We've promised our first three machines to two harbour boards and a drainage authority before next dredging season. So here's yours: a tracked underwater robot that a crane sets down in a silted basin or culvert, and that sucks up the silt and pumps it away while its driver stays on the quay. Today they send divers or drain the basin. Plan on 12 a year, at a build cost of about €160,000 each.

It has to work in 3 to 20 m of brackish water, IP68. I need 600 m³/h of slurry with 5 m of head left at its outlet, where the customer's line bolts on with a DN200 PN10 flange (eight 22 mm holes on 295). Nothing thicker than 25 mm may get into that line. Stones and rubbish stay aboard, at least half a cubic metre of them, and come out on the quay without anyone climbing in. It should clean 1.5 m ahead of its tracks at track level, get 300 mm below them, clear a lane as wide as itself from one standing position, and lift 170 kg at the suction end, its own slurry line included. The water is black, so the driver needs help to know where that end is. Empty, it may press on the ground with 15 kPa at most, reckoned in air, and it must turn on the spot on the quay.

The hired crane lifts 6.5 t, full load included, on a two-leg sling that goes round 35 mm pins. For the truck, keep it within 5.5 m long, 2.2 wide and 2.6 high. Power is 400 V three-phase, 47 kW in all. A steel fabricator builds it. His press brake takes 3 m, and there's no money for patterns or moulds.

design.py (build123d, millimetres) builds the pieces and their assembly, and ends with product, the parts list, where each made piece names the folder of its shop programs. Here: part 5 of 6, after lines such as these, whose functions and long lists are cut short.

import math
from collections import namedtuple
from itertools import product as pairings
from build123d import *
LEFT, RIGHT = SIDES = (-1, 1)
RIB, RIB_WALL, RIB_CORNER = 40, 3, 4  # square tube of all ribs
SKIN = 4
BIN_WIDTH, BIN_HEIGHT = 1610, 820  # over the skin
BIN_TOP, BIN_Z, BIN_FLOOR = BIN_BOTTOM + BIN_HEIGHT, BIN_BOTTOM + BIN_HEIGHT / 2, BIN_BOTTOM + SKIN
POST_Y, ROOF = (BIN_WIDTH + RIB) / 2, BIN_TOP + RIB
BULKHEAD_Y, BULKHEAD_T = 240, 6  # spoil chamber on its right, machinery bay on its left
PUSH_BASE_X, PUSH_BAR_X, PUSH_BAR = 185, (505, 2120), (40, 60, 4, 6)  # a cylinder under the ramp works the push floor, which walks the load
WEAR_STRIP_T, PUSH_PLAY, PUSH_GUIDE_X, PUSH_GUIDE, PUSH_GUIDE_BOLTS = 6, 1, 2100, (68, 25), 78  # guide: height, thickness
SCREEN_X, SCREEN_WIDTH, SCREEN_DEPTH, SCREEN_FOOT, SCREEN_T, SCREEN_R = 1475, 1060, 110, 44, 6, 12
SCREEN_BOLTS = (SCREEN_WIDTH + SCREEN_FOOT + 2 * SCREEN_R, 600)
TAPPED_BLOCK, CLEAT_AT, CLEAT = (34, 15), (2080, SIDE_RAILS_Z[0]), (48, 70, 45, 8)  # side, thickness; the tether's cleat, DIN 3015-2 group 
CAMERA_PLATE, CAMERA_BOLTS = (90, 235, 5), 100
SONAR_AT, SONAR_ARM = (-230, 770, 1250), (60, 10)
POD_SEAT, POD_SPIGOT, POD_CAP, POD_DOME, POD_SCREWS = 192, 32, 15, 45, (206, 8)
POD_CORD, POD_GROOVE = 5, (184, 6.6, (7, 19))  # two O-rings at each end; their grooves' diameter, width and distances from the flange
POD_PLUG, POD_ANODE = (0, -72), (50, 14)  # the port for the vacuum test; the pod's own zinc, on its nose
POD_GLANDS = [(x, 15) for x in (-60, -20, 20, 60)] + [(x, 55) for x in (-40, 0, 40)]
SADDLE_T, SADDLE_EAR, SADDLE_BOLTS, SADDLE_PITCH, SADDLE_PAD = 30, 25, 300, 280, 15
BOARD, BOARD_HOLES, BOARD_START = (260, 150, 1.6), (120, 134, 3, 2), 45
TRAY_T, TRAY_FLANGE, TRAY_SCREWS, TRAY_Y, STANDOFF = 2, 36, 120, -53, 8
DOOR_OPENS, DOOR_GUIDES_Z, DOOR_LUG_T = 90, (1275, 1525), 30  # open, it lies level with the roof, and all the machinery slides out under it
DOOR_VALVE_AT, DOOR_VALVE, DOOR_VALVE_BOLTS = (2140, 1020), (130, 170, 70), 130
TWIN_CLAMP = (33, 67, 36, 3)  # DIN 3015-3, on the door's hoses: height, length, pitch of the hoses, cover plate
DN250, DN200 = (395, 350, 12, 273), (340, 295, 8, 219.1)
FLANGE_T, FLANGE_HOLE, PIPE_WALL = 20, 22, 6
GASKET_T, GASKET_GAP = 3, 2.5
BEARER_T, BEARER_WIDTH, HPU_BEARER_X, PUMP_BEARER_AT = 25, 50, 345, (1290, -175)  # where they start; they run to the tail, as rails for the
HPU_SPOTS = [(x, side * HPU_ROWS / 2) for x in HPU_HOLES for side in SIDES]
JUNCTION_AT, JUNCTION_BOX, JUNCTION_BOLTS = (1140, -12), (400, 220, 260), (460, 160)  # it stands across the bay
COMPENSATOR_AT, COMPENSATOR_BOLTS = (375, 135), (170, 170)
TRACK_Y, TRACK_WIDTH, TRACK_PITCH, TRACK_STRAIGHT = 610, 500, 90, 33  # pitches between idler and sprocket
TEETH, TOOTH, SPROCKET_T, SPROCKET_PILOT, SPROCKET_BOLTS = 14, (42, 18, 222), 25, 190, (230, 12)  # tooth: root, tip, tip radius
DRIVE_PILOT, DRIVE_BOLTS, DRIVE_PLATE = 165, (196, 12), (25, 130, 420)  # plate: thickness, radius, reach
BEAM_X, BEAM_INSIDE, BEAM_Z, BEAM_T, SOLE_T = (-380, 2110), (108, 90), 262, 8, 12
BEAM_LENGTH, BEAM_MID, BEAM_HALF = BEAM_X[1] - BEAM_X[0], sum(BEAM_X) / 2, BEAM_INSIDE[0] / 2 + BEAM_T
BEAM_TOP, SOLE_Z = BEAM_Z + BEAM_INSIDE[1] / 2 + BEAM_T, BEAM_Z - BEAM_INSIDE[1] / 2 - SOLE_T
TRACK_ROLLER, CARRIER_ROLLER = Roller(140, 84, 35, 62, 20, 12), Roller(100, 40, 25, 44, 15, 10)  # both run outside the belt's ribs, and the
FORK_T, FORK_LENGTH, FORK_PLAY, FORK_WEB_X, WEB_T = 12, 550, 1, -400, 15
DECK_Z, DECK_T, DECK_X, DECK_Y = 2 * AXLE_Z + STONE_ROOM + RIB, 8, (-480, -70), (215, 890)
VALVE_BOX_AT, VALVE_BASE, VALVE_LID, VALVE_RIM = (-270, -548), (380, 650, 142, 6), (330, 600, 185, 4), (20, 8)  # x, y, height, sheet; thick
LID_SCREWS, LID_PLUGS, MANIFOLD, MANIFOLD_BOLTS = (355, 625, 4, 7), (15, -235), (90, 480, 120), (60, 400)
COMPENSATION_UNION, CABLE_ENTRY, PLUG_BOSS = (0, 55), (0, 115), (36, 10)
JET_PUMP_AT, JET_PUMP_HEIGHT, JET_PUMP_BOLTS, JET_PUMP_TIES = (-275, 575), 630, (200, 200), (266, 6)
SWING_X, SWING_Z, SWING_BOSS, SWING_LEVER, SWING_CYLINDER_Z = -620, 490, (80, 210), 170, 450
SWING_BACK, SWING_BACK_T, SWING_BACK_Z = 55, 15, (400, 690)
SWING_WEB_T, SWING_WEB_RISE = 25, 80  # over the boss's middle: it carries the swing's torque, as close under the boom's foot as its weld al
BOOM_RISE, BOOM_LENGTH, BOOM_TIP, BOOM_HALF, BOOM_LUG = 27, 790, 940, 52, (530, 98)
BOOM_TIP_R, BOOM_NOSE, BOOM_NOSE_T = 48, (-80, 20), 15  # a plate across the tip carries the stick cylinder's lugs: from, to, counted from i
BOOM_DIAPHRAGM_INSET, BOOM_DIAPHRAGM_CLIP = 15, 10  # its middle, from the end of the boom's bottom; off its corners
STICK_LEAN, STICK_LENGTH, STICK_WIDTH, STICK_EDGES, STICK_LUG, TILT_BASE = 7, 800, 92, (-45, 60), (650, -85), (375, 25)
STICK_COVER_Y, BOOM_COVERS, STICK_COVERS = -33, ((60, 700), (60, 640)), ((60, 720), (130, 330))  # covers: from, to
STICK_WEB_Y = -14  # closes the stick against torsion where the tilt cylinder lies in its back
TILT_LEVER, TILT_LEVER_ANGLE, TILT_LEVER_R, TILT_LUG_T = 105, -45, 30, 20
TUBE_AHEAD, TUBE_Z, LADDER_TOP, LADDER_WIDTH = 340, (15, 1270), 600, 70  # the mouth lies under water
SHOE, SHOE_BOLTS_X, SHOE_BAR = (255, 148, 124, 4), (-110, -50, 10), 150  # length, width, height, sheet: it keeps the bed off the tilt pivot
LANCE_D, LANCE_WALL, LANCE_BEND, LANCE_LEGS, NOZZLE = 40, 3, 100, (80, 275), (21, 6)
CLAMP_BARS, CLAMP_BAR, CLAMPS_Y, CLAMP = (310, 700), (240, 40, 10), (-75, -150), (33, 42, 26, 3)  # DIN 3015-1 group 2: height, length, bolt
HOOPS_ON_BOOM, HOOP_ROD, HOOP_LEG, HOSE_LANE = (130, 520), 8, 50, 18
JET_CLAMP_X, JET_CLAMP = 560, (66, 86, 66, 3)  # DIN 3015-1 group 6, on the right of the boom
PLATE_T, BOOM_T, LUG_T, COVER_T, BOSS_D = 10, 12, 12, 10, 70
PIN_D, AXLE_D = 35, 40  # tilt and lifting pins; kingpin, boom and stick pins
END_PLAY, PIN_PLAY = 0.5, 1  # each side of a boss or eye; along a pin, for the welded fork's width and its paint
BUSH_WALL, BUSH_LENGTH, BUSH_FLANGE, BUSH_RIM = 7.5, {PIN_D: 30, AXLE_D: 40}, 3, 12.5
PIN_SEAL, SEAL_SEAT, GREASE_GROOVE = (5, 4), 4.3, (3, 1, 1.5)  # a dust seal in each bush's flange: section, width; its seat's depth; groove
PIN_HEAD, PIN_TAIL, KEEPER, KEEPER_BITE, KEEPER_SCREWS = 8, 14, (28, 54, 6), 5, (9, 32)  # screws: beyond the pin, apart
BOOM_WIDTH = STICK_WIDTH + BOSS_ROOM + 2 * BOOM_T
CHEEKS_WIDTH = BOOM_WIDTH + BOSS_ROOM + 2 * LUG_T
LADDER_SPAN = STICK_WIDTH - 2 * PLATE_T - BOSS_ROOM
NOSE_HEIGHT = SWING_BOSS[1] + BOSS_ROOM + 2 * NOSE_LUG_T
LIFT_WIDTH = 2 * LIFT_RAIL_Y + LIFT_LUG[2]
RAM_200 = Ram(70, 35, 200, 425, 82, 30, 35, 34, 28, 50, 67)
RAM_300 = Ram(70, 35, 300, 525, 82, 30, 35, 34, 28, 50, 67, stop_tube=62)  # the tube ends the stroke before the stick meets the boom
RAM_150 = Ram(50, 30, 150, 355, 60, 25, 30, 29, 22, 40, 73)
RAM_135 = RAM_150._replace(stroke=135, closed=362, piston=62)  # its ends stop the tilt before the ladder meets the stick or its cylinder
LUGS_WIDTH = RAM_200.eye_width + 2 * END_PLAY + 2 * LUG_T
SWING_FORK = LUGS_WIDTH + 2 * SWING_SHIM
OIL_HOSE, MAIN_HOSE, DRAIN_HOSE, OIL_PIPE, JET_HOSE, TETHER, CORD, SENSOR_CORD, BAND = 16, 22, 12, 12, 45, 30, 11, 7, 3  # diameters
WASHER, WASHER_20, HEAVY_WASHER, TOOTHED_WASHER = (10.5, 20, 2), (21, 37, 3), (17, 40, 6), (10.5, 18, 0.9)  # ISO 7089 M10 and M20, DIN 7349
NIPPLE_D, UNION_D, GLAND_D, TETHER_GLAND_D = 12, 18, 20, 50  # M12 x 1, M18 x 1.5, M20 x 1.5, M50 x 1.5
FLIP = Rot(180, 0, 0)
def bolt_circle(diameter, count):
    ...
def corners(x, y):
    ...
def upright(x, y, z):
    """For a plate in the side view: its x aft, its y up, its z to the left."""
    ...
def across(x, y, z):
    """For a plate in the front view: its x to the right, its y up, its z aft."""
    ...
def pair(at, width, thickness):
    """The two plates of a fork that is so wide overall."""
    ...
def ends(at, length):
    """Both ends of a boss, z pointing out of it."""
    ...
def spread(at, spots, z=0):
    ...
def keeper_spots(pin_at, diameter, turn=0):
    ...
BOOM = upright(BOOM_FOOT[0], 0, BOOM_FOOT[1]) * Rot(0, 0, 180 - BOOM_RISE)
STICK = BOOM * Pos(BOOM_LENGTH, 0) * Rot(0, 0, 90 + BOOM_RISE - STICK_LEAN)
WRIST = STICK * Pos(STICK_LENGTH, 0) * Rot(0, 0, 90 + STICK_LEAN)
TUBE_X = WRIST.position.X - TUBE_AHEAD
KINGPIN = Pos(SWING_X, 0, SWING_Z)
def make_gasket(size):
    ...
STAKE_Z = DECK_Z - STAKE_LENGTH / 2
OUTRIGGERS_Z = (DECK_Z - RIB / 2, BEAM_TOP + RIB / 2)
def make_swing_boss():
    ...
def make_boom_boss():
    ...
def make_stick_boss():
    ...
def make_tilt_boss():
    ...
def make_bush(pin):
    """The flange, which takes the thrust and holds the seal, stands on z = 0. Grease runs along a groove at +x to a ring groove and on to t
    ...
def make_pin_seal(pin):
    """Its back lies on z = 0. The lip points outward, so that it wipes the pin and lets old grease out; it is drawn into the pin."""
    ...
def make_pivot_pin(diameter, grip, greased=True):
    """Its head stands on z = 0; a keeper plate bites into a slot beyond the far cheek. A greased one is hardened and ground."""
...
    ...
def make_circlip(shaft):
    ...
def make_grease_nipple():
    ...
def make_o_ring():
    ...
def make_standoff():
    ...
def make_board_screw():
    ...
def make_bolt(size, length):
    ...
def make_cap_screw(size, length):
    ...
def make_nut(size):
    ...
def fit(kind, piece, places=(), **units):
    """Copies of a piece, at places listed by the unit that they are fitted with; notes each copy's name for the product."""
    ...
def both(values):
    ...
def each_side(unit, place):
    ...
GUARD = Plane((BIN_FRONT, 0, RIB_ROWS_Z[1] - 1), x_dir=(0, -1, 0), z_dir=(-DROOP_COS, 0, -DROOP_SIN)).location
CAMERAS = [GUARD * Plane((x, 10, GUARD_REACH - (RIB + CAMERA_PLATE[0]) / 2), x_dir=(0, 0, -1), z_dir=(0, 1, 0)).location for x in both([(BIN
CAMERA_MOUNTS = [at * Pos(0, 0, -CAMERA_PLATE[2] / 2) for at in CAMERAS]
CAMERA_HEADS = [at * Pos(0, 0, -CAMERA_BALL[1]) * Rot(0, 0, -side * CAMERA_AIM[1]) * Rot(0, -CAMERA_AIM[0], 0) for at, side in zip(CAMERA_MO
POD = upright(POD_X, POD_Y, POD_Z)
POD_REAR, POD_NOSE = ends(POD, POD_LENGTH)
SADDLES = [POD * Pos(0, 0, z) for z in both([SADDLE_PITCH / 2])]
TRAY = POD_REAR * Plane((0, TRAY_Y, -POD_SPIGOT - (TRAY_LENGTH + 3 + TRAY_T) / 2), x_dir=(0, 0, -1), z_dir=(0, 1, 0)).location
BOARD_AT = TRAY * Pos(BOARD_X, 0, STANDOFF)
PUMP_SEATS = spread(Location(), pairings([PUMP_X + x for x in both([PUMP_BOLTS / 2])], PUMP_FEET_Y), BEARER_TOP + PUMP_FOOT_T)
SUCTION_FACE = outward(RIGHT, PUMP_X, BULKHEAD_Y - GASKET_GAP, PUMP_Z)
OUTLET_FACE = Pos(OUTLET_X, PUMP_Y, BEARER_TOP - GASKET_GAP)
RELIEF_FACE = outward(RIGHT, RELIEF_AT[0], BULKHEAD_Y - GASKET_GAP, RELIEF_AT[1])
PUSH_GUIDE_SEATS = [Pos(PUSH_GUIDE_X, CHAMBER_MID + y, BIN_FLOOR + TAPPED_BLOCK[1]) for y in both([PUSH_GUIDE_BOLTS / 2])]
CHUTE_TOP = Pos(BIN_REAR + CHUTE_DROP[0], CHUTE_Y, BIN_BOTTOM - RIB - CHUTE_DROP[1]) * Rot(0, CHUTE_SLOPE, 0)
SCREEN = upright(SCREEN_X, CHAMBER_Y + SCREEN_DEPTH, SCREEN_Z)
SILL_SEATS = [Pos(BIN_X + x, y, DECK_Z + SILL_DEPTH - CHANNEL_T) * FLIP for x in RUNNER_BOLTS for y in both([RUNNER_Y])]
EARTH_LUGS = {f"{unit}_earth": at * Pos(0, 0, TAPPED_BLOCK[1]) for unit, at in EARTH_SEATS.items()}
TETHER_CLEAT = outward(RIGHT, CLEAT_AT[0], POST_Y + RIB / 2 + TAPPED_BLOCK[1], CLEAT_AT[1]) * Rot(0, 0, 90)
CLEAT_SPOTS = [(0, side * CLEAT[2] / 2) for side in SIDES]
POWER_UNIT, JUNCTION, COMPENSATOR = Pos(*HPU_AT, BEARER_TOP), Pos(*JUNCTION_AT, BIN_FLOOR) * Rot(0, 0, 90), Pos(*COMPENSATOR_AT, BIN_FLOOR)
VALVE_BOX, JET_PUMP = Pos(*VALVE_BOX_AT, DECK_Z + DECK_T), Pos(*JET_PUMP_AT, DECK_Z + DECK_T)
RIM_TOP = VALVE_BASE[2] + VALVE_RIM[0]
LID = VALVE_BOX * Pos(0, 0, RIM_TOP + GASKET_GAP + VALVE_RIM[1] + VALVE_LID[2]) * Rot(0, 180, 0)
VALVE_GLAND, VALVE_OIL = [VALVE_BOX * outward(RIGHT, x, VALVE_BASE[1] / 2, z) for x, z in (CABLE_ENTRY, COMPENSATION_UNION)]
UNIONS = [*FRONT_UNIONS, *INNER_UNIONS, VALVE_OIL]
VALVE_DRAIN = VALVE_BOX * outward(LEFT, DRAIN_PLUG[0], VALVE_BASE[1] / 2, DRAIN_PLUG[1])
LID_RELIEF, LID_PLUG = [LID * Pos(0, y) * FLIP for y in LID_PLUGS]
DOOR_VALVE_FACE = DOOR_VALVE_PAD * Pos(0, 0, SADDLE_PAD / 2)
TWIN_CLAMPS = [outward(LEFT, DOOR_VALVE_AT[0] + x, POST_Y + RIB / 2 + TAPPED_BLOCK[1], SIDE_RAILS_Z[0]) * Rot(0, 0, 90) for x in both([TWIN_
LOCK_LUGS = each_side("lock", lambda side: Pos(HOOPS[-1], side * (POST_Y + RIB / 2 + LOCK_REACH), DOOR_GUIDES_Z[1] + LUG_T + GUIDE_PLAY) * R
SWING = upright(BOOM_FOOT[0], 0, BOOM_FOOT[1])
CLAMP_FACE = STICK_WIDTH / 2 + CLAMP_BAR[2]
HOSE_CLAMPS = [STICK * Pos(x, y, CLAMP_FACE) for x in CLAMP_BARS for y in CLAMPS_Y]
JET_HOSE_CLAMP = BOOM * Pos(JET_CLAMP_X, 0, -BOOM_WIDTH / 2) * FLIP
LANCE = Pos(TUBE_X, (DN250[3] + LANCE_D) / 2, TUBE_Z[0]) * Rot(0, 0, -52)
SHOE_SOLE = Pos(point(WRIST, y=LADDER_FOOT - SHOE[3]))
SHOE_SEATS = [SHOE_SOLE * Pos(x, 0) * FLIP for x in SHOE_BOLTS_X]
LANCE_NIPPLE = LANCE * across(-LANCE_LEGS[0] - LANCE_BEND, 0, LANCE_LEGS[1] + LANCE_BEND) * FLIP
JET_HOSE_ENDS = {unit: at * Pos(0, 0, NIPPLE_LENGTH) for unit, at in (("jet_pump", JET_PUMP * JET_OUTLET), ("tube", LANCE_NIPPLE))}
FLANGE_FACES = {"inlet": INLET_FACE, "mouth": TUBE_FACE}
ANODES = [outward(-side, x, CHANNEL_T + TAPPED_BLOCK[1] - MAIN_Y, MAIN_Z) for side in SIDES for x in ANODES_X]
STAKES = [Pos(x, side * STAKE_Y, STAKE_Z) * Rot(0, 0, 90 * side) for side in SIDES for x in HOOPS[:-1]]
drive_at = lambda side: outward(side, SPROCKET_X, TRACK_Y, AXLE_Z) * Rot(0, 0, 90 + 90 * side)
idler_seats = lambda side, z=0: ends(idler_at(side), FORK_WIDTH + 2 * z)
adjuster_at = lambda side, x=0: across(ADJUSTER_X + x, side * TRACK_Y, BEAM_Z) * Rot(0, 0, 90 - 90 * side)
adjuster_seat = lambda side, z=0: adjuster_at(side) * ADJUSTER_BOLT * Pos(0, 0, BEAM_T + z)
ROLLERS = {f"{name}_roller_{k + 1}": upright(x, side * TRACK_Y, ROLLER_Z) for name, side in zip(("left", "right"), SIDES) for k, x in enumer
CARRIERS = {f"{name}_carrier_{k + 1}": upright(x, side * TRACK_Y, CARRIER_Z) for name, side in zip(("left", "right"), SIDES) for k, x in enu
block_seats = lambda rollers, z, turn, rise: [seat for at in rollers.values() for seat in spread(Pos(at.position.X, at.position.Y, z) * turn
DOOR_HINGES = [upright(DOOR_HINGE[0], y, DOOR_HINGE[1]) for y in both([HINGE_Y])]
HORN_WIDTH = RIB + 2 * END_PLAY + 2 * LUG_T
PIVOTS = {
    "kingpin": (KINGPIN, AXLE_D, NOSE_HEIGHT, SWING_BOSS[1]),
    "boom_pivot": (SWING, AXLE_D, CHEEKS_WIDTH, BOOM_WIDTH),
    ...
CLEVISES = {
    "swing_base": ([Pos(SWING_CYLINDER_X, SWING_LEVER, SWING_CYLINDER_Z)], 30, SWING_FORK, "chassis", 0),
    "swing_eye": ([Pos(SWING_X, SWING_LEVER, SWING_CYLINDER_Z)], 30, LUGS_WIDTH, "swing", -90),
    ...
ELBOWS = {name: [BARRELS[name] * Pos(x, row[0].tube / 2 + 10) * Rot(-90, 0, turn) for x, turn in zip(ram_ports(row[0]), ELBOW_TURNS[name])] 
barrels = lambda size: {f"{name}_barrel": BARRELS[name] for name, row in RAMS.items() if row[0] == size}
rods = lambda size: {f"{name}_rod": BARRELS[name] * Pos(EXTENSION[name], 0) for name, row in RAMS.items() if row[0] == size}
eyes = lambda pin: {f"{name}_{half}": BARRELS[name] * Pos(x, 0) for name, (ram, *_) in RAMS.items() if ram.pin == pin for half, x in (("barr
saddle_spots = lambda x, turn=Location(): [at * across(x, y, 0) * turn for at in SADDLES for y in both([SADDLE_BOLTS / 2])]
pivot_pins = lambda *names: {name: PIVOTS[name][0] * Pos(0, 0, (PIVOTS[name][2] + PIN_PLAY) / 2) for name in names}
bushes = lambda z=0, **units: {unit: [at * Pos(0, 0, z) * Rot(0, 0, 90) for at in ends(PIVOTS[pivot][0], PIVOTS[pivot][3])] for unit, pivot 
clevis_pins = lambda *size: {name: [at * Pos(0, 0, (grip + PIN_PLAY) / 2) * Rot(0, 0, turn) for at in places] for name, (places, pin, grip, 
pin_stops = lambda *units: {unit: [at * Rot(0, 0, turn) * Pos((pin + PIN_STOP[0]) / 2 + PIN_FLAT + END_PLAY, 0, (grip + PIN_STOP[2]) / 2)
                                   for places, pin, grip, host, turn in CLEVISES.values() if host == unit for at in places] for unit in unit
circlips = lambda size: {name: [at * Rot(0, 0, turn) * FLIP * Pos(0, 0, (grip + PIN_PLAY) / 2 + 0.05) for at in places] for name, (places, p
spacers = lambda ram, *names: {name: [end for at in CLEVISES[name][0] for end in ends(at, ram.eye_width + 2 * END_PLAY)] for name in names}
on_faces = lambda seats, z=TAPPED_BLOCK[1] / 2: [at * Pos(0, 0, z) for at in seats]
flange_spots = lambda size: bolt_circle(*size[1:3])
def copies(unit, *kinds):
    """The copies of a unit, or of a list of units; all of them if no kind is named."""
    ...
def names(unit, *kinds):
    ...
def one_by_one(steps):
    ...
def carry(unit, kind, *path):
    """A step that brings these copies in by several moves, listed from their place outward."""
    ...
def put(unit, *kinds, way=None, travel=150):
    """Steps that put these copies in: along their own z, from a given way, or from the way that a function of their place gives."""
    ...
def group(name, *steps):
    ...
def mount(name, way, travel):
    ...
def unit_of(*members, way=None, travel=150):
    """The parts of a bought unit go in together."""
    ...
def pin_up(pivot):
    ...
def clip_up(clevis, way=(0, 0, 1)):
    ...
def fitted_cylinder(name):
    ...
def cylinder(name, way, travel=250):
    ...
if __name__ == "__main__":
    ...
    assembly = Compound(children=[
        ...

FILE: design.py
        *fit("Bulkhead union", make_union(), valves=UNIONS),  # Bulkhead union
        *fit("Union nut", make_locknut(UNION_D, 24, 6), valves=[at * FLIP * Pos(0, 0, VALVE_BASE[3]) for at in UNIONS]),  # Union nut
        *fit("Lid gasket", make_lid_gasket(), valves=VALVE_BOX * Pos(0, 0, RIM_TOP + GASKET_T / 2)),  # Lid gasket
        *fit("Lid flange", make_lid_flange(), lid=LID * Pos(0, 0, VALVE_LID[2] + VALVE_RIM[1] / 2)),  # Lid flange
        *fit("Valve box lid", make_valve_lid(), lid=LID),  # Valve box lid
        *fit("Lid end", make_valve_lid_end(), lid=pair(LID * upright(0, 0, 0), VALVE_LID[1], VALVE_LID[3])),  # Lid end
        *fit("Plug boss", make_plug_boss(), lid=[LID * Pos(0, y, VALVE_LID[3] + PLUG_BOSS[1] / 2) for y in LID_PLUGS],
             valve_base=VALVE_DRAIN * Pos(0, 0, -VALVE_BASE[3] - PLUG_BOSS[1] / 2)),  # Plug boss
        *fit("Bleed plug", make_screw_plug(), valves=LID_PLUG, valve_drain=VALVE_DRAIN),  # Bleed plug
        *fit("Case relief valve", make_plug_valve(26, 36), valves=LID_RELIEF),  # Case relief valve
        *fit("Jet pump casing", make_jet_pump_casing(), jet_pump=JET_PUMP),  # Jet pump casing
        *fit("Jet pump motor", make_jet_pump_motor(), jet_pump=JET_PUMP),  # Jet pump motor
        *fit("Jet hose end", make_jet_hose_end(), JET_HOSE_ENDS),  # Jet hose end
        *fit("Camera mount", make_camera_mount(), cameras=CAMERA_MOUNTS),  # Camera mount
        *fit("Camera", make_camera(), cameras=CAMERA_HEADS),  # Camera
        *fit("Sonar head", make_sonar(), sonar=Pos(*SONAR_AT) * Pos(0, 0, SONAR_ARM[1] / 2)),  # Sonar head
        *fit("Pod saddle", make_pod_saddle(), saddles=SADDLES),  # Pod saddle
        *fit("Pod strap", make_pod_strap(), straps=[at * Rot(0, 0, 180) for at in SADDLES]),  # Pod strap
        *fit("Pod tube", make_pod_tube(), pod=POD),  # Pod tube
        *fit("Pod nose", make_pod_nose(), pod_nose=POD_NOSE),  # Pod nose
        *fit("Pod cap", make_pod_cap(), pod_cap=POD_REAR),  # Pod cap
        *fit("Pod O-ring", make_o_ring(), {unit: [at * Pos(0, 0, -start - POD_GROOVE[1] / 2) for start in POD_GROOVE[2]] for unit, at in (("pod_nose", POD_NOSE), ("pod_cap", POD_REAR))}),  # Pod O-ring
        *fit("Pod anode", make_pod_anode(), pod_nose=POD_NOSE * Pos(0, 0, POD_DOME)),  # Pod anode
        *fit("Vacuum port", make_plug_valve(22, 28), pod_cap=POD_REAR * Pos(*POD_PLUG, POD_CAP)),  # Vacuum port
        *fit("Cable gland", make_gland(GLAND_D, 24, 24, 12), pod_cap=spread(POD_REAR, POD_GLANDS, POD_CAP), valves=VALVE_GLAND),  # Cable gland
        *fit("Board tray", make_board_tray(), tray=TRAY),  # Board tray
        *fit("Standoff", make_standoff(), tray=spread(BOARD_AT, BOARD_SPOTS, -STANDOFF)),  # Standoff
        *fit("Control board", make_control_board(), tray=BOARD_AT),  # Control board
        *fit("Board screw", make_board_screw(), tray=spread(BOARD_AT, BOARD_SPOTS, BOARD[2])),  # Board screw
        # Arm
        *fit("Swing boss", make_swing_boss(), swing=KINGPIN),  # Swing boss
        *fit("Swing back", make_swing_back(), swing=across(SWING_X - SWING_BACK - SWING_BACK_T / 2, 0, sum(SWING_BACK_Z) / 2)),  # Swing back
        *fit("Swing lever", make_swing_web(lever=True), swing=pair(Pos(SWING_X, 0, SWING_CYLINDER_Z), LUGS_WIDTH, LUG_T)),  # Swing lever
        *fit("Swing web", make_swing_web(), swing=KINGPIN * Pos(0, 0, SWING_WEB_RISE)),  # Swing web
        *fit("Left swing cheek", make_swing_cheek(), swing=pair(SWING, CHEEKS_WIDTH, LUG_T)[1]),  # Left swing cheek
        *fit("Right swing cheek", make_swing_cheek(tapped=True), swing=pair(SWING, CHEEKS_WIDTH, LUG_T)[0]),  # Right swing cheek
        *fit("Boom cylinder lug", make_boom_cylinder_lug(), swing=pair(CLEVISES["boom_base"][0][0] * Rot(0, 0, -90), LUGS_WIDTH, LUG_T)),  # Boom cylinder lug
        *fit("Boom boss", make_boom_boss(), boom=BOOM),  # Boom boss
        *fit("Left boom plate", make_boom_plate(), boom=pair(BOOM, BOOM_WIDTH, BOOM_T)[1]),  # Left boom plate
        *fit("Right boom plate", make_boom_plate(tapped=True), boom=pair(BOOM, BOOM_WIDTH, BOOM_T)[0]),  # Right boom plate
        *fit("Boom top", make_boom_cover(0), boom=BOOM * upright(sum(BOOM_COVERS[0]) / 2, -BOOM_COVER_Y, 0)),  # Boom top
        *fit("Boom bottom", make_boom_cover(1), boom=BOOM * upright(sum(BOOM_COVERS[1]) / 2, BOOM_COVER_Y, 0)),  # Boom bottom
        *fit("Boom diaphragm", make_boom_diaphragm(), boom=BOOM * across(BOOM_COVERS[1][1] - BOOM_DIAPHRAGM_INSET, 0, 0)),  # Boom diaphragm
        *fit("Boom lug", make_boom_lug(), boom=pair(BOOM * Pos(*BOOM_LUG), LUGS_WIDTH, LUG_T)),  # Boom lug
        *fit("Boom nose", make_boom_nose(), boom=BOOM * upright(BOOM_TIP + sum(BOOM_NOSE) / 2, BOOM_NOSE_T / 2 - BOOM_TIP_R, 0)),  # Boom nose
        *fit("Stick cylinder lug", make_stick_cylinder_lug(), boom=pair(CLEVISES["stick_base"][0][0], LUGS_WIDTH, LUG_T)),  # Stick cylinder lug
        *fit("Hose hoop", make_hose_hoop(), boom=[BOOM * upright(x, -BOOM_COVER_Y - COVER_T / 2, 0) * Rot(0, 0, 90) for x in HOOPS_ON_BOOM]),  # Hose hoop
        *fit("Jet hose clamp", make_pipe_clamp(JET_CLAMP, JET_HOSE, 6), jet_clamp=JET_HOSE_CLAMP),  # Jet hose clamp
        *fit("Stick boss", make_stick_boss(), stick=STICK),  # Stick boss
        *fit("Left stick plate", make_stick_plate(), stick=pair(STICK, STICK_WIDTH, PLATE_T)[1]),  # Left stick plate
        *fit("Right stick plate", make_stick_plate(tapped=True), stick=pair(STICK, STICK_WIDTH, PLATE_T)[0]),  # Right stick plate
        *fit("Stick front", make_stick_cover(0), stick=[STICK * upright(sum(STICK_COVERS[0]) / 2, y, 0) for y in (STICK_COVER_Y, STICK_WEB_Y)]),  # Stick front
        *fit("Stick back", make_stick_cover(1), stick=STICK * upright(sum(STICK_COVERS[1]) / 2, STICK_EDGES[1] - 10, 0)),  # Stick back
        *fit("Stick lug", make_stick_lug(), stick=pair(STICK * Pos(*STICK_LUG), LUGS_WIDTH, LUG_T)),  # Stick lug
        *fit("Tilt cylinder lug", make_tilt_cylinder_lug(), stick=pair(CLEVISES["tilt_base"][0][0], STICK_WIDTH - 2 * PLATE_T, TILT_LUG_T)),  # Tilt cylinder lug
        *fit("Clamp bar", make_clamp_bar(), stick=[STICK * Pos(x, CLAMP_BAR_Y, CLAMP_FACE - CLAMP_BAR[2] / 2) for x in CLAMP_BARS]),  # Clamp bar
        *fit("Hose clamp", make_pipe_clamp(CLAMP, OIL_HOSE, 6), hose_clamps=HOSE_CLAMPS),  # Hose clamp
        *fit("Suction tube", make_suction_tube(), tube=Pos(TUBE_X, 0, TUBE_Z[0])),  # Suction tube
        *fit("Ladder plate", make_ladder_plate(), tube=pair(WRIST, LADDER_SPAN, LUG_T)),  # Ladder plate
        *fit("Tilt boss", make_tilt_boss(), tube=WRIST),  # Tilt boss
        *fit("Shoe bar", make_shoe_bar(), tube=SHOE_SEATS[1] * Pos(0, 0, -SHOE[3] - LUG_T / 2)),  # Shoe bar
        *fit("Tilt shoe", make_tilt_shoe(), shoe=SHOE_SOLE * Rot(0, 0, -90)),  # Tilt shoe
        *fit("Mouth guard", make_mouth_guard(), tube=Pos(TUBE_X, 0, TUBE_Z[0] - PLATE_T / 2)),  # Mouth guard
        *fit("Jet lance", make_jet_lance(), tube=LANCE),  # Jet lance
        *fit("Weld nipple", make_weld_nipple(), tube=LANCE_NIPPLE),  # Weld nipple
        *fit("Jet nozzle", make_jet_nozzle(), tube=LANCE * Pos(0, 0, -NOZZLE[1] / 2)),  # Jet nozzle
        *fit("Suction hose", make_suction_hose(), hose=Location()),  # Suction hose
        *fit("Hose end", make_hose_end(), {unit: at * Pos(0, 0, GASKET_GAP) for unit, at in FLANGE_FACES.items()}),  # Hose end
        *fit("Gasket DN250", make_gasket(DN250), {unit: at * Pos(0, 0, GASKET_T / 2) for unit, at in {**FLANGE_FACES, "relief": RELIEF_FACE}.items()}),  # Gasket DN250
        # Cylinders
        *fit("Cylinder barrel 70x200", make_cylinder_barrel(RAM_200), barrels(RAM_200)),  # Cylinder barrel 70x200
        *fit("Cylinder rod 70x200", make_cylinder_rod(RAM_200), rods(RAM_200)),  # Cylinder rod 70x200
        *fit("Cylinder barrel 70x300", make_cylinder_barrel(RAM_300), barrels(RAM_300)),  # Cylinder barrel 70x300
        *fit("Cylinder rod 70x300", make_cylinder_rod(RAM_300), rods(RAM_300)),  # Cylinder rod 70x300
        *fit("Cylinder barrel 50x135", make_cylinder_barrel(RAM_135), barrels(RAM_135)),  # Cylinder barrel 50x135
        *fit("Cylinder rod 50x135", make_cylinder_rod(RAM_135), rods(RAM_135)),  # Cylinder rod 50x135
        *fit("Cylinder barrel 50x150", make_cylinder_barrel(RAM_150), barrels(RAM_150)),  # Cylinder barrel 50x150
        *fit("Cylinder rod 50x150", make_cylinder_rod(RAM_150), rods(RAM_150)),  # Cylinder rod 50x150
        *fit("Eye bush 30", make_eye_bush(RAM_200), eyes(RAM_200.pin)),  # Eye bush 30
        *fit("Eye bush 25", make_eye_bush(RAM_150), eyes(RAM_150.pin), door=DOOR_HINGES),  # Eye bush 25
        *fit("Port elbow", make_port_elbow(), {f"{name}_barrel": places for name, places in ELBOWS.items()}),  # Port elbow
        # Pins and bushes
        *fit("Bush 35", make_bush(PIN_D), bushes(tube="tilt_pivot")),  # Bush 35
        *fit("Bush 40", make_bush(AXLE_D), bushes(swing="kingpin", boom="boom_pivot", stick="stick_pivot")),  # Bush 40
        *fit("Pin seal 35", make_pin_seal(PIN_D), bushes(BUSH_FLANGE - SEAL_SEAT, tube="tilt_pivot")),  # Pin seal 35
        *fit("Pin seal 40", make_pin_seal(AXLE_D), bushes(BUSH_FLANGE - SEAL_SEAT, swing="kingpin", boom="boom_pivot", stick="stick_pivot")),  # Pin seal 40
        *fit("Kingpin", make_pivot_pin(AXLE_D, NOSE_HEIGHT), pivot_pins("kingpin")),  # Kingpin
        *fit("Boom pin", make_pivot_pin(AXLE_D, CHEEKS_WIDTH), pivot_pins("boom_pivot")),  # Boom pin
        *fit("Stick pin", make_pivot_pin(AXLE_D, BOOM_WIDTH), pivot_pins("stick_pivot")),  # Stick pin
        *fit("Tilt pin", make_pivot_pin(PIN_D, STICK_WIDTH), pivot_pins("tilt_pivot")),  # Tilt pin
        *fit("Lifting pin", make_pivot_pin(PIN_D, LIFT_WIDTH, greased=False), pivot_pins("front_lift", "rear_lift")),  # Lifting pin
        *fit("Keeper", make_keeper(), {name: at * Pos(pin / 2, 0, -(grip + KEEPER[2]) / 2) for name, (at, pin, grip, _) in PIVOTS.items()}),  # Keeper
        *fit("Grease nipple", make_grease_nipple(), {name: at * Pos(0, 0, (grip + PIN_PLAY) / 2 + PIN_HEAD) for name, (at, _, grip, boss) in PIVOTS.items() if boss}),  # Grease nipple
        *fit("Lug pin", make_clevis_pin(30, LUGS_WIDTH), clevis_pins(30, LUGS_WIDTH)),  # Lug pin
        *fit("Swing cylinder pin", make_clevis_pin(30, SWING_FORK), clevis_pins(30, SWING_FORK)),  # Swing cylinder pin
        *fit("Boom cylinder pin", make_clevis_pin(30, CHEEKS_WIDTH), clevis_pins(30, CHEEKS_WIDTH)),  # Boom cylinder pin
        *fit("Stick cylinder pin", make_clevis_pin(30, BOOM_WIDTH), clevis_pins(30, BOOM_WIDTH)),  # Stick cylinder pin
        *fit("Long clevis pin", make_clevis_pin(25, STICK_WIDTH), clevis_pins(25, STICK_WIDTH)),  # Long clevis pin
        *fit("Short clevis pin", make_clevis_pin(25, HORN_WIDTH), clevis_pins(25, HORN_WIDTH)),  # Short clevis pin
        *fit("Push bar pin", make_clevis_pin(25, PUSH_BAR[0]), clevis_pins(25, PUSH_BAR[0])),  # Push bar pin
        *fit("Pin stop", make_pin_stop(), pin_stops("swing", "boom", "stick", "tube", "bin", "door")),  # Pin stop
        *fit("Chassis pin stop", make_pin_stop(), pin_stops("chassis")),  # Chassis pin stop
        *fit("Circlip 30", make_circlip(30), circlips(30)),  # Circlip 30
        *fit("Circlip 25", make_circlip(25), circlips(25)),  # Circlip 25
        *fit("Swing cylinder shim", make_spacer(RAM_200, SWING_FORK - 2 * LUG_T), spacers(RAM_200, "swing_base")),  # Swing cylinder shim
        # Only the left hinge locates the door sideways; the right one and the cylinders' bases have 5 of play each way
        *fit("Spacer ring", make_spacer(RAM_150, HORN_WIDTH - 2 * LUG_T), spacers(RAM_150, "tilt_eye", "door_eye"), door_hinge=ends(DOOR_HINGES[0], DOOR_LUG_T + 2 * END_PLAY)),  # Spacer ring
        # Screws and nuts
        *fit("Flange bolt", make_bolt(20, 65), {unit: spread(at, flange_spots(DN250), GASKET_GAP + FLANGE_T) for unit, at in FLANGE_FACES.items()}),  # Flange bolt
        *fit("Washer M20", make_washer(WASHER_20), suction=spread(SUCTION_FACE, flange_spots(DN200), GASKET_GAP + BULKHEAD_T)),  # Washer M20
        *fit("Suction bolt", make_bolt(20, 30), suction=spread(SUCTION_FACE, flange_spots(DN200), GASKET_GAP + BULKHEAD_T + WASHER_20[2])),  # Suction bolt
        *fit("Relief valve bolt", make_bolt(20, 50), relief=spread(RELIEF_FACE, flange_spots(DN250), GASKET_GAP + BULKHEAD_T)),  # Relief valve bolt
        *fit("Outlet bolt", make_bolt(20, 45), outlet_joint=spread(OUTLET_FACE * FLIP, flange_spots(DN200), FLANGE_T)),  # Outlet bolt
        *fit("Nut M20", make_nut(20), {unit: spread(at * FLIP, flange_spots(DN250), FLANGE_T) for unit, at in FLANGE_FACES.items()},
             sonar=Pos(*SONAR_AT) * FLIP * Pos(0, 0, SONAR_ARM[1] / 2), relief=spread(RELIEF_FACE * FLIP, flange_spots(DN250), FLANGE_T)),  # Nut M20
        *fit("Heavy washer", make_washer(HEAVY_WASHER), each_side("axle", idler_seats), **each_side("adjuster", adjuster_seat), sills=SILL_SEATS, pump_feet=PUMP_SEATS),  # Heavy washer
        *fit("Bolt M16x30, thread lock", make_bolt(16, 30), each_side("axle", lambda side: idler_seats(side, HEAVY_WASHER[2])), **each_side("adjuster", lambda side: adjuster_seat(side, HEAVY_WASHER[2])),
             **each_side("fork", lambda side: adjuster_at(side, -WEB_T) * FLIP), sills=on_faces(SILL_SEATS, HEAVY_WASHER[2])),  # Bolt M16x30, thread lock
        *fit("Power unit bolt", make_bolt(16, 50), power_unit=spread(POWER_UNIT * FLIP, HPU_SPOTS, BEARER_T + SKIN)),  # Power unit bolt
        *fit("Pump bolt, thread lock", make_bolt(16, 40), pump_feet=on_faces(PUMP_SEATS, HEAVY_WASHER[2])),  # Pump bolt, thread lock
        *fit("Bolt M12x40, thread lock", make_bolt(12, 40), each_side("sprocket", lambda side: spread(drive_at(side), bolt_circle(*SPROCKET_BOLTS), SPROCKET_T / 2))),  # Bolt M12x40, thread lock
        *fit("Roller bolt, thread lock", make_bolt(12, 35), rollers=block_seats(ROLLERS, SOLE_Z, FLIP, TRACK_ROLLER.ear)),  # Roller bolt, thread lock
        *fit("Carrier bolt, thread lock", make_bolt(10, 35), carriers=block_seats(CARRIERS, BEAM_TOP, Location(), CARRIER_ROLLER.ear)),  # Carrier bolt, thread lock
        *fit("Guide bolt, thread lock", make_bolt(10, 80), push_guide=on_faces(PUSH_GUIDE_SEATS, PUSH_GUIDE[0])),  # Guide bolt, thread lock
        *fit("Shoe bolt, thread lock", make_bolt(10, 16), shoe=SHOE_SEATS),  # Shoe bolt, thread lock

        *fit("Drive screw, thread lock", make_cap_screw(12, 45),
             each_side("drive", lambda side: spread(drive_at(side) * FLIP, bolt_circle(*DRIVE_BOLTS), BEAM_HALF + DRIVE_PLATE[0]))),  # Drive screw, thread lock
        *fit("Tie screw", make_cap_screw(10, 160), jet_pump=spread(JET_PUMP, bolt_circle(*JET_PUMP_TIES), 280)),  # Tie screw
        *fit("Stake screw", make_cap_screw(10, 20), stakes=[at * across(RIB_WALL - RIB / 2, 0, z - STAKE_Z) for at in STAKES for z in OUTRIGGERS_Z]),  # Stake screw
        *fit("Bolt M10x25", make_bolt(10, 25), anodes=[at * Pos(0, 0, 14) for at in ANODES], screen=spread(SCREEN * FLIP, corners(*SCREEN_BOLTS), SCREEN_T - SCREEN_DEPTH),
             door_valve=spread(DOOR_VALVE_FACE, pairings([0], both([DOOR_VALVE_BOLTS / 2])), 15), jet_pump=spread(JET_PUMP * FLIP, corners(*JET_PUMP_BOLTS), DECK_T)),  # Bolt M10x25
        *fit("Bolt M10x35", make_bolt(10, 35), valves=spread(VALVE_BOX * FLIP, corners(*MANIFOLD_BOLTS), DECK_T)),  # Bolt M10x35
        *fit("Bolt M10x20", make_bolt(10, 20), junction=spread(JUNCTION, corners(*JUNCTION_BOLTS), 6), compensator=spread(COMPENSATOR, corners(*COMPENSATOR_BOLTS), 6)),  # Bolt M10x20
        *fit("Toothed washer", make_toothed_washer(), {unit: at * Pos(0, 0, LUG_PALM) for unit, at in EARTH_LUGS.items()}),  # Toothed washer
        *fit("Earth screw", make_bolt(10, 16), {unit: at * Pos(0, 0, LUG_PALM + TOOTHED_WASHER[2]) for unit, at in EARTH_LUGS.items()}),  # Earth screw
        *fit("Cleat bolt", make_bolt(10, 70), cleat=spread(TETHER_CLEAT, CLEAT_SPOTS, CLEAT[0] + CLEAT[3])),  # Cleat bolt
        *fit("Twin clamp bolt", make_bolt(10, 50), door_valve=on_faces(TWIN_CLAMPS, TWIN_CLAMP[0] + TWIN_CLAMP[3])),  # Twin clamp bolt
        *fit("Saddle bolt", make_bolt(10, 40), saddles=saddle_spots(SADDLE_REACH - SADDLE_EAR - WASHER[2], FLIP)),  # Saddle bolt
        *fit("Washer M10", make_washer(WASHER), saddles=saddle_spots(SADDLE_REACH - SADDLE_EAR, FLIP), straps=saddle_spots(-SADDLE_EAR, FLIP) + saddle_spots(SADDLE_EAR)),  # Washer M10
        *fit("Strap bolt", make_bolt(10, 65), straps=saddle_spots(-SADDLE_EAR - WASHER[2], FLIP)),  # Strap bolt
        *fit("Nut M10", make_nut(10), junction=spread(JUNCTION * FLIP, corners(*JUNCTION_BOLTS), SKIN), compensator=spread(COMPENSATOR * FLIP, corners(*COMPENSATOR_BOLTS), SKIN),
             straps=saddle_spots(SADDLE_EAR + WASHER[2]), carriers=block_seats(CARRIERS, BEAM_TOP, FLIP, BEAM_T)),  # Nut M10
        *fit("Lid screw", make_cap_screw(8, 20), valves=spread(VALVE_BOX, LID_SPOTS, RIM_TOP + GASKET_GAP + VALVE_RIM[1])),  # Lid screw
        *fit("Screw M8x16, thread lock", make_cap_screw(8, 16), {name: spread(at * FLIP, keeper_spots((0, 0), pin), grip / 2 + KEEPER[2]) for name, (at, pin, grip, _) in PIVOTS.items()},
             cameras=[at * Pos(0, y, CAMERA_PLATE[2] / 2) for at in CAMERAS for y in both([CAMERA_BOLTS / 2])]),  # Screw M8x16, thread lock
        *fit("Pod screw", make_cap_screw(6, 25), pod=[screw for at in (POD_REAR, POD_NOSE) for screw in spread(at, bolt_circle(*POD_SCREWS), POD_CAP)],
             pod_nose=POD_NOSE * Pos(0, 0, POD_DOME + POD_ANODE[1])),  # Pod screw
        *fit("Tray screw", make_cap_screw(6, 12), pod_cap=[POD_REAR * Pos(x, TRAY_Y + TRAY_FLANGE - 12, -POD_SPIGOT - TRAY_T) * FLIP for x in both([TRAY_SCREWS / 2])]),  # Tray screw
        *fit("Jet clamp screw", make_cap_screw(6, 80), jet_clamp=spread(JET_HOSE_CLAMP, pairings([0], both([JET_CLAMP[2] / 2])), JET_CLAMP[0] + JET_CLAMP[3])),  # Jet clamp screw
        *fit("Clamp screw", make_cap_screw(6, 45), hose_clamps=[at * Pos(0, y, CLAMP[0] + CLAMP[3]) for at in HOSE_CLAMPS for y in both([CLAMP[2] / 2])]),  # Clamp screw
    ])

    # ------------------------------------------------------------ Order of assembly

    UP, DOWN, AHEAD, AFT, PORT, STARBOARD = (0, 0, 1), (0, 0, -1), (-1, 0, 0), (1, 0, 0), (0, -1, 0), (0, 1, 0)
    outside = lambda at: STARBOARD if at.position.Y > 0 else PORT
    onto_bin = lambda at: outside(at) if abs(at.position.Y) > BIN_WIDTH / 2 else UP if at.position.Z > BIN_Z else DOWN
    own_y = lambda at: Plane(at).y_dir
    backward = lambda at: -Plane(at).z_dir
    HANDS = {"left": LEFT, "right": RIGHT}
    INNER_BLOCKS, RAIL_BLOCKS = [[{"put": [c.name], "from": list(Plane(c.at).z_dir), "travel": 40} for c in copies("bin", "Tapped block") if (abs(c.at.position.Y) > POST_Y) == outer]
                                    for outer in (False, True)]
    PUMP_PARTS = names(["pump", "impeller"], "Slurry pump", "Slurry pump rotor")
    HEAVY_BOLT = ("Heavy washer", "Bolt M16x30, thread lock")

    ORDER = [
        # Chassis, welded in a jig
        *put("chassis", "Track beam sole", "Track beam side", "Tension anchor", "Track beam top", "Cross beam", way=UP),
        *put("chassis", "Drive plate", "Drive beam", "Diaphragm", way=UP), *put("chassis", "Swing cylinder lug", way=AHEAD), *put("chassis", "Chassis pin stop", travel=30),
        *put("chassis", "Main beam", "Outrigger", way=outside),
        *put("chassis", "Nose shelf", "Nose plate", "Upper nose lug", "Lower nose lug", way=AHEAD), *put("chassis", "Left deck", "Right deck", "Nose deck", "Sill", way=UP),
        *put("chassis", "Outlet saddle", way=UP), *group("stern pipe", put("chassis", "Outlet elbow", "Outlet pipe", "Outlet stub", "Stern flange")),
        *mount("stern pipe", UP, 700),
        *put("chassis", "Tapped block", travel=40), *put("sills", "Sill grommet", travel=20), *put("chassis_earth", "Earth lug", "Toothed washer", "Earth screw", travel=25),
        *put("anodes", "Anode", "Bolt M10x25", travel=40), *one_by_one(put("sleeve", "Outlet sleeve", "Sleeve clamp")),
        # Valve box and jet pump, bolted from below before the belts go on
        *group("valve box", put("valve_base", "Valve box base"), put("valve_base", "Valve box outer end", way=PORT), put("valve_base", "Valve box inner end", way=STARBOARD),
               carry("valve_base", "Plug boss", (0, 40, 0), (0, 0, 250)), put("valve_base", "Valve box rim"), put("valve_drain", "Bleed plug", travel=20), put("valves", "Bulkhead union", "Cable gland", travel=40),
               [{"put": [c.name], "path": [list(Plane(c.at).z_dir * 80), [(VALVE_BOX_AT[0] - c.at.position.X) / 5, 0, 5], [0, 0, 250]]} for c in copies("valves", "Union nut")]),
        *mount("valve box", UP, 200), *put("valves", "Manifold gasket", "Valve bank", travel=250), *put("valves", "Bolt M10x35", "Lid gasket", travel=45),
        *group("valve box lid", put("lid", "Valve box lid"), put("lid", "Lid end", way=lambda at: PORT if at.position.Y < VALVE_BOX_AT[1] else STARBOARD), put("lid", "Lid flange", "Plug boss"),
               put("valves", "Bleed plug", "Case relief valve", travel=20)),
        *mount("valve box lid", UP, 250), *put("valves", "Lid screw", travel=30),
        *unit_of(*names("jet_pump", "Jet pump casing", "Jet pump motor"), way=UP, travel=100), *put("jet_pump", "Bolt M10x25", "Jet hose end", travel=35),
        *put("jet_pump", "Tie screw", travel=560),
    ]
    # Running gear
    for roller, shaft in zip(names(ROLLERS), names("rollers", "Roller shaft")):
        ORDER += unit_of(roller, shaft, way=DOWN, travel=50)
    for roller, shaft in zip(names(CARRIERS), names("carriers", "Carrier shaft")):
        ORDER += unit_of(roller, shaft, way=UP, travel=50)
    ORDER += put("rollers", "Roller bolt, thread lock", travel=45) + put("carriers", "Carrier bolt, thread lock", "Nut M10", travel=40)
    for hand, side in HANDS.items():
        ORDER += [
            *unit_of(*names([f"{hand}_drive", f"{hand}_sprocket"], "Travel motor", "Travel hub"), way=(0, side, 0), travel=250),
            *put(f"{hand}_drive", "Drive screw, thread lock", travel=220), *put(f"{hand}_sprocket", "Sprocket", "Bolt M12x40, thread lock"),
            *group(f"{hand} idler fork", put(f"{hand}_fork", "Fork web"), put(f"{hand}_fork", "Fork plate", way=lambda at: STARBOARD if at.position.Y > side * TRACK_Y else PORT),
                   unit_of(*names([f"{hand}_adjuster", f"{hand}_fork"], "Adjuster barrel", "Adjuster ram"), way=AFT, travel=300), put(f"{hand}_fork", HEAVY_BOLT[1], travel=320),
                   unit_of(*names([f"{hand}_idler", f"{hand}_axle"], "Idler wheel", "Idler shaft"), way=AHEAD, travel=300), put(f"{hand}_axle", *HEAVY_BOLT, travel=40)),
            *mount(f"{hand} idler fork", AHEAD, 650), *put(f"{hand}_adjuster", *HEAVY_BOLT, "Grease valve", travel=40),
            {"put": names(f"{hand}_track"), "in_place": "wound"},  # endless: levered on from the side with the idler drawn right back, and tensioned with a grease gun
        ]
    ORDER += [
        *put("stakes", "Stake", way=outside, travel=50), *put("stakes", "Stake screw", travel=70),
        # Arm
        *cylinder("swing", AHEAD, 480), *clip_up("swing_base", PORT),
        *group("swing bracket", put("swing", "Swing boss"), [{"put": [name], "from": list(DOWN), "travel": 120} for name in reversed(names("swing", "Swing lever"))], put("swing", "Swing web"),
               put("swing", "Swing back", "Boom cylinder lug", "Left swing cheek", "Right swing cheek", way=AHEAD), put("swing", "Pin stop", "Bush 40", "Pin seal 40", travel=50)),
        *mount("swing bracket", AHEAD, 200), *pin_up("kingpin"), *clip_up("swing_eye"),
        *cylinder("boom", AHEAD), *clip_up("boom_base", DOWN),
        *group("boom", put("boom", "Boom boss"), put("boom", "Right boom plate", way=STARBOARD), put("boom", "Boom top", "Boom diaphragm", "Boom bottom", "Boom nose", "Left boom plate", way=PORT),
               put("boom", "Boom lug", "Stick cylinder lug", way=own_y), put("boom", "Hose hoop"), put("boom", "Pin stop", "Bush 40", "Pin seal 40", travel=50), put("jet_clamp", "Jet hose clamp", "Jet clamp screw", travel=90)),
        *mount("boom", (-0.45, 0, 0.89), 250), *pin_up("boom_pivot"), *clip_up("boom_eye"),
        *group("stick", put("stick", "Stick boss"), put("stick", "Right stick plate", way=STARBOARD), put("stick", "Stick front", "Stick back", "Left stick plate", "Clamp bar", way=PORT),
               put("stick", "Stick lug", way=AHEAD), put("stick", "Tilt cylinder lug", way=lambda at: Plane(at).x_dir, travel=560),
               put("stick", "Pin stop", "Bush 40", "Pin seal 40", travel=50), put("hose_clamps", "Hose clamp", "Clamp screw", travel=55)),
        *mount("stick", AHEAD, 300), *pin_up("stick_pivot"),
        *cylinder("stick", AHEAD, 150), *clip_up("stick_base"), *clip_up("stick_eye"),
        *cylinder("tilt", AFT, 150), *clip_up("tilt_base"),
        *group("ladder", put("tube", "Tilt boss"), put("tube", "Ladder plate", way=outside), put("tube", "Shoe bar", "Pin stop", travel=40)),
        *group("suction tube", put("tube", "Suction tube", "Flange DN250"), put("tube", "Mouth guard", way=DOWN), put("tube", "Jet lance", way=STARBOARD), put("tube", "Jet nozzle", way=DOWN),
               put("tube", "Weld nipple", travel=40), mount("ladder", AFT, 150), put("tube", "Bush 35", "Pin seal 35", "Jet hose end", travel=40)),
        *mount("suction tube", AHEAD, 300), *pin_up("tilt_pivot"), *clip_up("tilt_eye", DOWN), *put("shoe", "Tilt shoe", way=AFT, travel=350), *put("shoe", "Shoe bolt, thread lock", travel=25),
        # Bin, welded on a table, then fitted out through its tail
        *group("slurry pump", unit_of(*PUMP_PARTS), put("pump", "Gasket DN200", travel=20)),
        *group("roof", put("bin", "Roof skin"), put("bin", "Chamber rail", "Inlet doubler", way=DOWN)),
        *group("outlet", put("outlet", "Outlet stub", "Flange DN200")),
        *group("push floor", put("push_floor", "Push bar", "Push bar cap"), put("push_floor", "Push wedge", way=UP)), *fitted_cylinder("push"),
        *group("bin", put("bin", "Floor skin", "Pump bearer", "Power unit bearer", "Bulkhead", "Bulkhead rib", "Screen web", "Screen sill", "Wear strip", "Push cylinder lug", "Toe plate",
                          "Ramp rib", "Ramp", way=UP), INNER_BLOCKS,
               put("bin", "Side skin", "Roof web", way=UP), mount("roof", UP, 150), put("bin", "Front skin", way=AHEAD),
               put("bin", "Cross rib", "Post", "Rail", "Lifting rail", "Short rail", "Runner", "Lifting lug", "Tapped lifting lug", "Hinge horn", "Guide striker", "Lock lug", "Valve pad", "Inlet riser",
                   "Inlet elbow", "Chute bracket", way=onto_bin),
               put("bin", "Chute", way=Plane(CHUTE_TOP).x_dir, travel=450), put("bin", "Inlet flange"),
               put("bin", "Wall rib", "Saddle pad", "Sonar arm", "Left guard arm", "Right guard arm", "Guard bar", way=AHEAD), put("bin", "Camera plate"),
               put("bin", "Door stop", "Pin stop", travel=40), RAIL_BLOCKS, put("cleat", "Tether cleat", "Cleat bolt", travel=80), put("bin_earth", "Earth lug", "Toothed washer", "Earth screw", travel=25),
               put("bay", "Floor grommet", "Tether gland", "Tether gland nut", travel=50), put("vents", "Crest vent", travel=20),
               carry("vents", "Air valve", (0, -50, 0), (0, 0, -150), (2000, 0, 0)), carry("vents", "Air valve nut", (0, 150, 0), (2000, 0, 0)),
               [{"put": ["@push cylinder"], "path": [[70, 0, 0], [0, 0, 10], [0, -480, 0], [2200, 0, 0]]}],  # from the bay, through the bulkhead's opening
               [{"put": ["@push floor"], "path": [[262, 0, 0], [0, 0, 15], [1600, 0, 0]]}], put("push_guide", "Push guide", "Guide bolt, thread lock", way=UP, travel=100),
               *[carry(clevis, pin, (0, -480, 0), (2200, 0, 0)) + put(clevis, "Circlip 25", travel=12) for clevis, pin in (("push_base", "Short clevis pin"), ("push_eye", "Push bar pin"))],
               put("power_unit", "Hydraulic power unit", way=AFT, travel=2300), put("power_unit", "Power unit bolt", travel=80),
               carry("compensator", "Compensator", (0, 0, 60), (0, -40, 0), (2100, 0, 0)), carry("compensator", "Bolt M10x20", (0, 0, 450), (2000, 0, 0)),
               put("relief", "Gasket DN250", way=PORT), carry("relief", "Vacuum relief valve", (0, -20, 0), (0, 0, -120), (1400, 0, 0)),
               carry("relief", "Relief valve bolt", (0, 200, 0), (1600, 0, 0)), carry("relief", "Nut M20", (0, -180, 0), (0, 0, -120), (1400, 0, 0)),
               *[carry("probes", kind, (0, -220, 0), (1600, 0, 0)) for kind in ("Level switch", "Vacuum sensor", "Spare hole plug")], carry("probes", "Sensor nut", (0, 200, 0), (1600, 0, 0)),
               carry("junction", "Junction box", (0, 0, 60), (0, -20, 0), (2000, 0, 0)), carry("junction", "Bolt M10x20", (0, 0, 30), (2000, 0, 0)), put(["junction", "compensator"], "Nut M10", travel=35),
               [{"put": ["@slurry pump"], "path": [[0, -20, 0], [1100, 0, 0]]}],  # slides in on the bearers, and is drawn up to the bulkhead before its feet are bolted
               carry("suction", "Washer M20", (0, 200, 0), (1200, 0, 0)), carry("suction", "Suction bolt", (0, 200, 0), (1200, 0, 0)),
               *[carry("pump_feet", kind, (0, 0, 45), (0, -55, 0), (1100, 0, 0)) for kind in ("Heavy washer", "Pump bolt, thread lock")],
               carry("screen", "Screen", (0, 107, 0), (1450, 0, 0)), put("screen", "Bolt M10x25"),
               put("outlet_joint", "Gasket DN200", way=DOWN), mount("outlet", DOWN, 150), put("outlet_joint", "Outlet bolt")),
        *mount("bin", UP, 1200), *[{"put": [c.name], "path": [[0, 0, -35], [0, math.copysign(700, c.at.position.Y), 0]]} for c in copies("sills", *HEAVY_BOLT)],
        *pin_up("front_lift"), *pin_up("rear_lift"),
        # Tail door
        *group("tail door", put("door", "Door skin", "Post", "Cross rib", "Wall rib", "Door hinge lug", "Door cylinder lug", way=AFT), put("door", "Door guide", way=outside),
               put("door", "Pin stop", "Eye bush 25", travel=40), put("door", "Door seal", way=AHEAD)),
        {"put": ["@tail door"], "path": [[3, 0, -4], [18, 0, -14], [250, 0, 0]]},  # in under the horns, and up
        *clip_up("door_hinge"), *cylinder("left_door", AFT, 150), *cylinder("right_door", AFT, 150), *clip_up("door_base", AFT), *clip_up("door_eye"),
        *put("door_valve", "Door valve", "Bolt M10x25", "Twin clamp", "Twin clamp bolt", travel=55), *put(LOCK_LUGS, "Lock pin", travel=100),
        # Control pod, sonar, cameras and the suction hose
        *group("board tray", put("tray", "Board tray"), put("tray", "Standoff", way=backward, travel=15), put("tray", "Control board", "Board screw", travel=20)),
        *group("pod cap", put("pod_cap", "Pod cap", "Cable gland", "Vacuum port", travel=30), one_by_one(put("pod_cap", "Pod O-ring", way=STARBOARD, travel=35)),
               mount("board tray", STARBOARD, 50), put("pod_cap", "Tray screw", travel=20)),
        *group("pod nose", put("pod_nose", "Pod nose", "Pod anode", "Pod screw", travel=35), one_by_one(put("pod_nose", "Pod O-ring", way=PORT, travel=35))),
        *group("control pod", put("pod", "Pod tube"), mount("pod nose", STARBOARD, 50), mount("pod cap", PORT, 360), put("pod", "Pod screw", travel=35)),
        *carry("sonar", "Sonar head", (0, 0, 35), (0, -400, 0), (0, 0, 700)), *put("sonar", "Nut M20", travel=40),
        *carry("saddles", "Pod saddle", (-60, 0, 0), (0, -600, 0)), *put("saddles", "Washer M10", "Saddle bolt", travel=45), *mount("control pod", AHEAD, 400), *carry("straps", "Pod strap", (-10, 0, 0), (0, -600, 0)),
        *put("straps", "Washer M10", travel=10), *put("straps", "Strap bolt", travel=75), *put("straps", "Nut M10", travel=25),
        *[{"put": parts, "path": [[0, -25 * side, -32], list(Plane(GUARD).z_dir * 600)]} for side, *parts in zip(SIDES, names("cameras", "Camera mount"), names("cameras", "Camera"))],
        *put("cameras", "Screw M8x16, thread lock", travel=25),
        *put(FLANGE_FACES, "Gasket DN250", travel=30), {"put": names(["hose", *FLANGE_FACES], "Suction hose", "Hose end"), "from": list(UP), "travel": 500},
        *put(FLANGE_FACES, "Flange bolt", travel=75), *one_by_one(put(FLANGE_FACES, "Nut M20", travel=35)),
        # With the cables and hoses
        {"put": names("tether"), "in_place": "threaded"}, *[{"put": [name], "in_place": "tied"} for name in names("bin", "Cable tie")],
    ]

    # MAG fillet welds; the ribs are stitched to the skin, and the seams of the spoil chamber and the valve box run all round
    WELDS = {
        "Track beam side": ("Track beam sole", "Track beam top", "Cross beam", "Drive plate", "Tension anchor"), "Track beam top": ("Outrigger",),
        "Drive beam": ("Drive plate",), "Nose deck": ("Nose plate", "Left deck", "Right deck"), "Nose shelf": ("Nose plate", "Main beam"),
        "Tapped block": ("Main beam", "Sill", "Bulkhead", "Short rail", "Floor skin"), "Door stop": ("Post", "Cross rib"), "Jet nozzle": ("Jet lance",),
        "Bulkhead rib": ("Bulkhead", "Side skin", "Floor skin", "Roof skin"), "Screen web": ("Bulkhead", "Floor skin", "Roof skin"), "Roof web": ("Roof skin", "Side skin", "Bulkhead"),
        "Main beam": ("Cross beam", "Outrigger", "Diaphragm", "Nose plate", "Left deck", "Right deck", "Sill"), "Outrigger": ("Tapped block", "Left deck", "Right deck"),
        "Nose plate": ("Upper nose lug", "Lower nose lug"), "Diaphragm": ("Swing cylinder lug",), "Fork web": ("Fork plate",),
        "Chamber rail": ("Roof skin",), "Ramp": ("Bulkhead", "Side skin", "Front skin", "Ramp rib", "Toe plate"), "Toe plate": ("Floor skin", "Bulkhead", "Side skin"), "Ramp rib": ("Bulkhead", "Side skin"),
        "Weld nipple": ("Jet lance",), "Chute bracket": ("Cross rib", "Chute"), "Chassis pin stop": ("Swing cylinder lug",), "Push bar": ("Push bar cap", "Push wedge"),
        "Inlet doubler": ("Roof skin", "Side skin", "Front skin"), "Screen sill": ("Floor skin", "Bulkhead"), "Outlet saddle": ("Outlet pipe", "Drive beam"), "Shoe bar": ("Ladder plate",),
        "Boom nose": ("Left boom plate", "Right boom plate", "Stick cylinder lug"), "Tilt cylinder lug": ("Left stick plate", "Right stick plate", "Stick front"),
        "Pin stop": ("Swing lever", "Left swing cheek", "Boom lug", "Left boom plate", "Stick lug", "Left stick plate", "Ladder plate", "Door cylinder lug", "Hinge horn"),
        "Floor skin": ("Side skin", "Front skin", "Bulkhead", "Pump bearer", "Power unit bearer", "Cross rib", "Rail", "Wear strip", "Push cylinder lug"),
        "Roof skin": ("Side skin", "Front skin", "Bulkhead", "Cross rib", "Rail", "Short rail", "Inlet riser", "Hinge horn"),
        "Front skin": ("Side skin", "Bulkhead", "Wall rib", "Saddle pad", "Sonar arm"), "Side skin": ("Post", "Rail", "Short rail", "Valve pad"),
        "Post": ("Cross rib", "Rail", "Short rail", "Left guard arm", "Right guard arm", "Guide striker", "Lock lug", "Door guide"), "Cross rib": ("Rail", "Short rail", "Runner", "Hinge horn", "Door hinge lug"),
        "Lifting rail": ("Lifting lug", "Tapped lifting lug", "Cross rib", "Roof skin"), "Inlet elbow": ("Inlet riser", "Inlet flange"), "Guard bar": ("Left guard arm", "Right guard arm", "Camera plate"),
        "Door skin": ("Post", "Cross rib", "Wall rib", "Door cylinder lug"), "Door hinge lug": ("Wall rib",),
        "Outlet elbow": ("Outlet stub", "Outlet pipe"), "Flange DN200": ("Outlet stub",), "Stern flange": ("Outlet pipe",),
        "Valve box base": ("Valve box outer end", "Valve box inner end", "Valve box rim"), "Valve box rim": ("Valve box outer end", "Valve box inner end"), "Valve box outer end": ("Plug boss",),
        "Valve box lid": ("Lid end", "Lid flange", "Plug boss"), "Lid end": ("Lid flange",),
        "Swing boss": ("Swing lever", "Swing web"), "Swing back": ("Swing lever", "Swing web", "Boom cylinder lug", "Left swing cheek", "Right swing cheek"),
        "Left boom plate": ("Boom boss", "Boom top", "Boom bottom"), "Right boom plate": ("Boom boss", "Boom top", "Boom bottom"), "Boom bottom": ("Boom lug",), "Boom top": ("Hose hoop",),
        "Boom diaphragm": ("Left boom plate", "Right boom plate", "Boom top", "Boom bottom"),
        "Left stick plate": ("Stick boss", "Stick front", "Stick back", "Clamp bar"), "Right stick plate": ("Stick boss", "Stick front", "Stick back"), "Stick front": ("Stick lug",),
        "Suction tube": ("Flange DN250", "Ladder plate", "Mouth guard", "Jet lance"), "Tilt boss": ("Ladder plate",),
    }
    PRESSED = {"Bush 35": ("Tilt boss",), "Bush 40": ("Swing boss", "Boom boss", "Stick boss"), "Standoff": ("Board tray",), "Pin seal 35": ("Bush 35",), "Pin seal 40": ("Bush 40",),
               "Eye bush 25": ("Cylinder barrel 50x135", "Cylinder rod 50x135", "Cylinder barrel 50x150", "Cylinder rod 50x150", "Door hinge lug"),
               "Eye bush 30": ("Cylinder barrel 70x200", "Cylinder rod 70x200", "Cylinder barrel 70x300", "Cylinder rod 70x300")}

    # ------------------------------------------------------------ Product

    YELLOW, BLACK, STAINLESS = "#f7b500 paint", "black paint", "stainless steel"
    MADE = {
        ("structural steel S355", BLACK): (
            "Main beam", "Sill", "Cross beam", "Outrigger", "Tapped block", "Left deck", "Right deck", "Nose plate", "Upper nose lug", "Lower nose lug", "Diaphragm", "Swing cylinder lug",
            "Track beam side", "Track beam top", "Track beam sole", "Tension anchor", "Drive plate", "Outlet saddle", "Fork plate", "Fork web", "Flange DN200", "Stern flange", "Outlet pipe",
            "Outlet stub", "Drive beam", "Nose deck", "Nose shelf"),
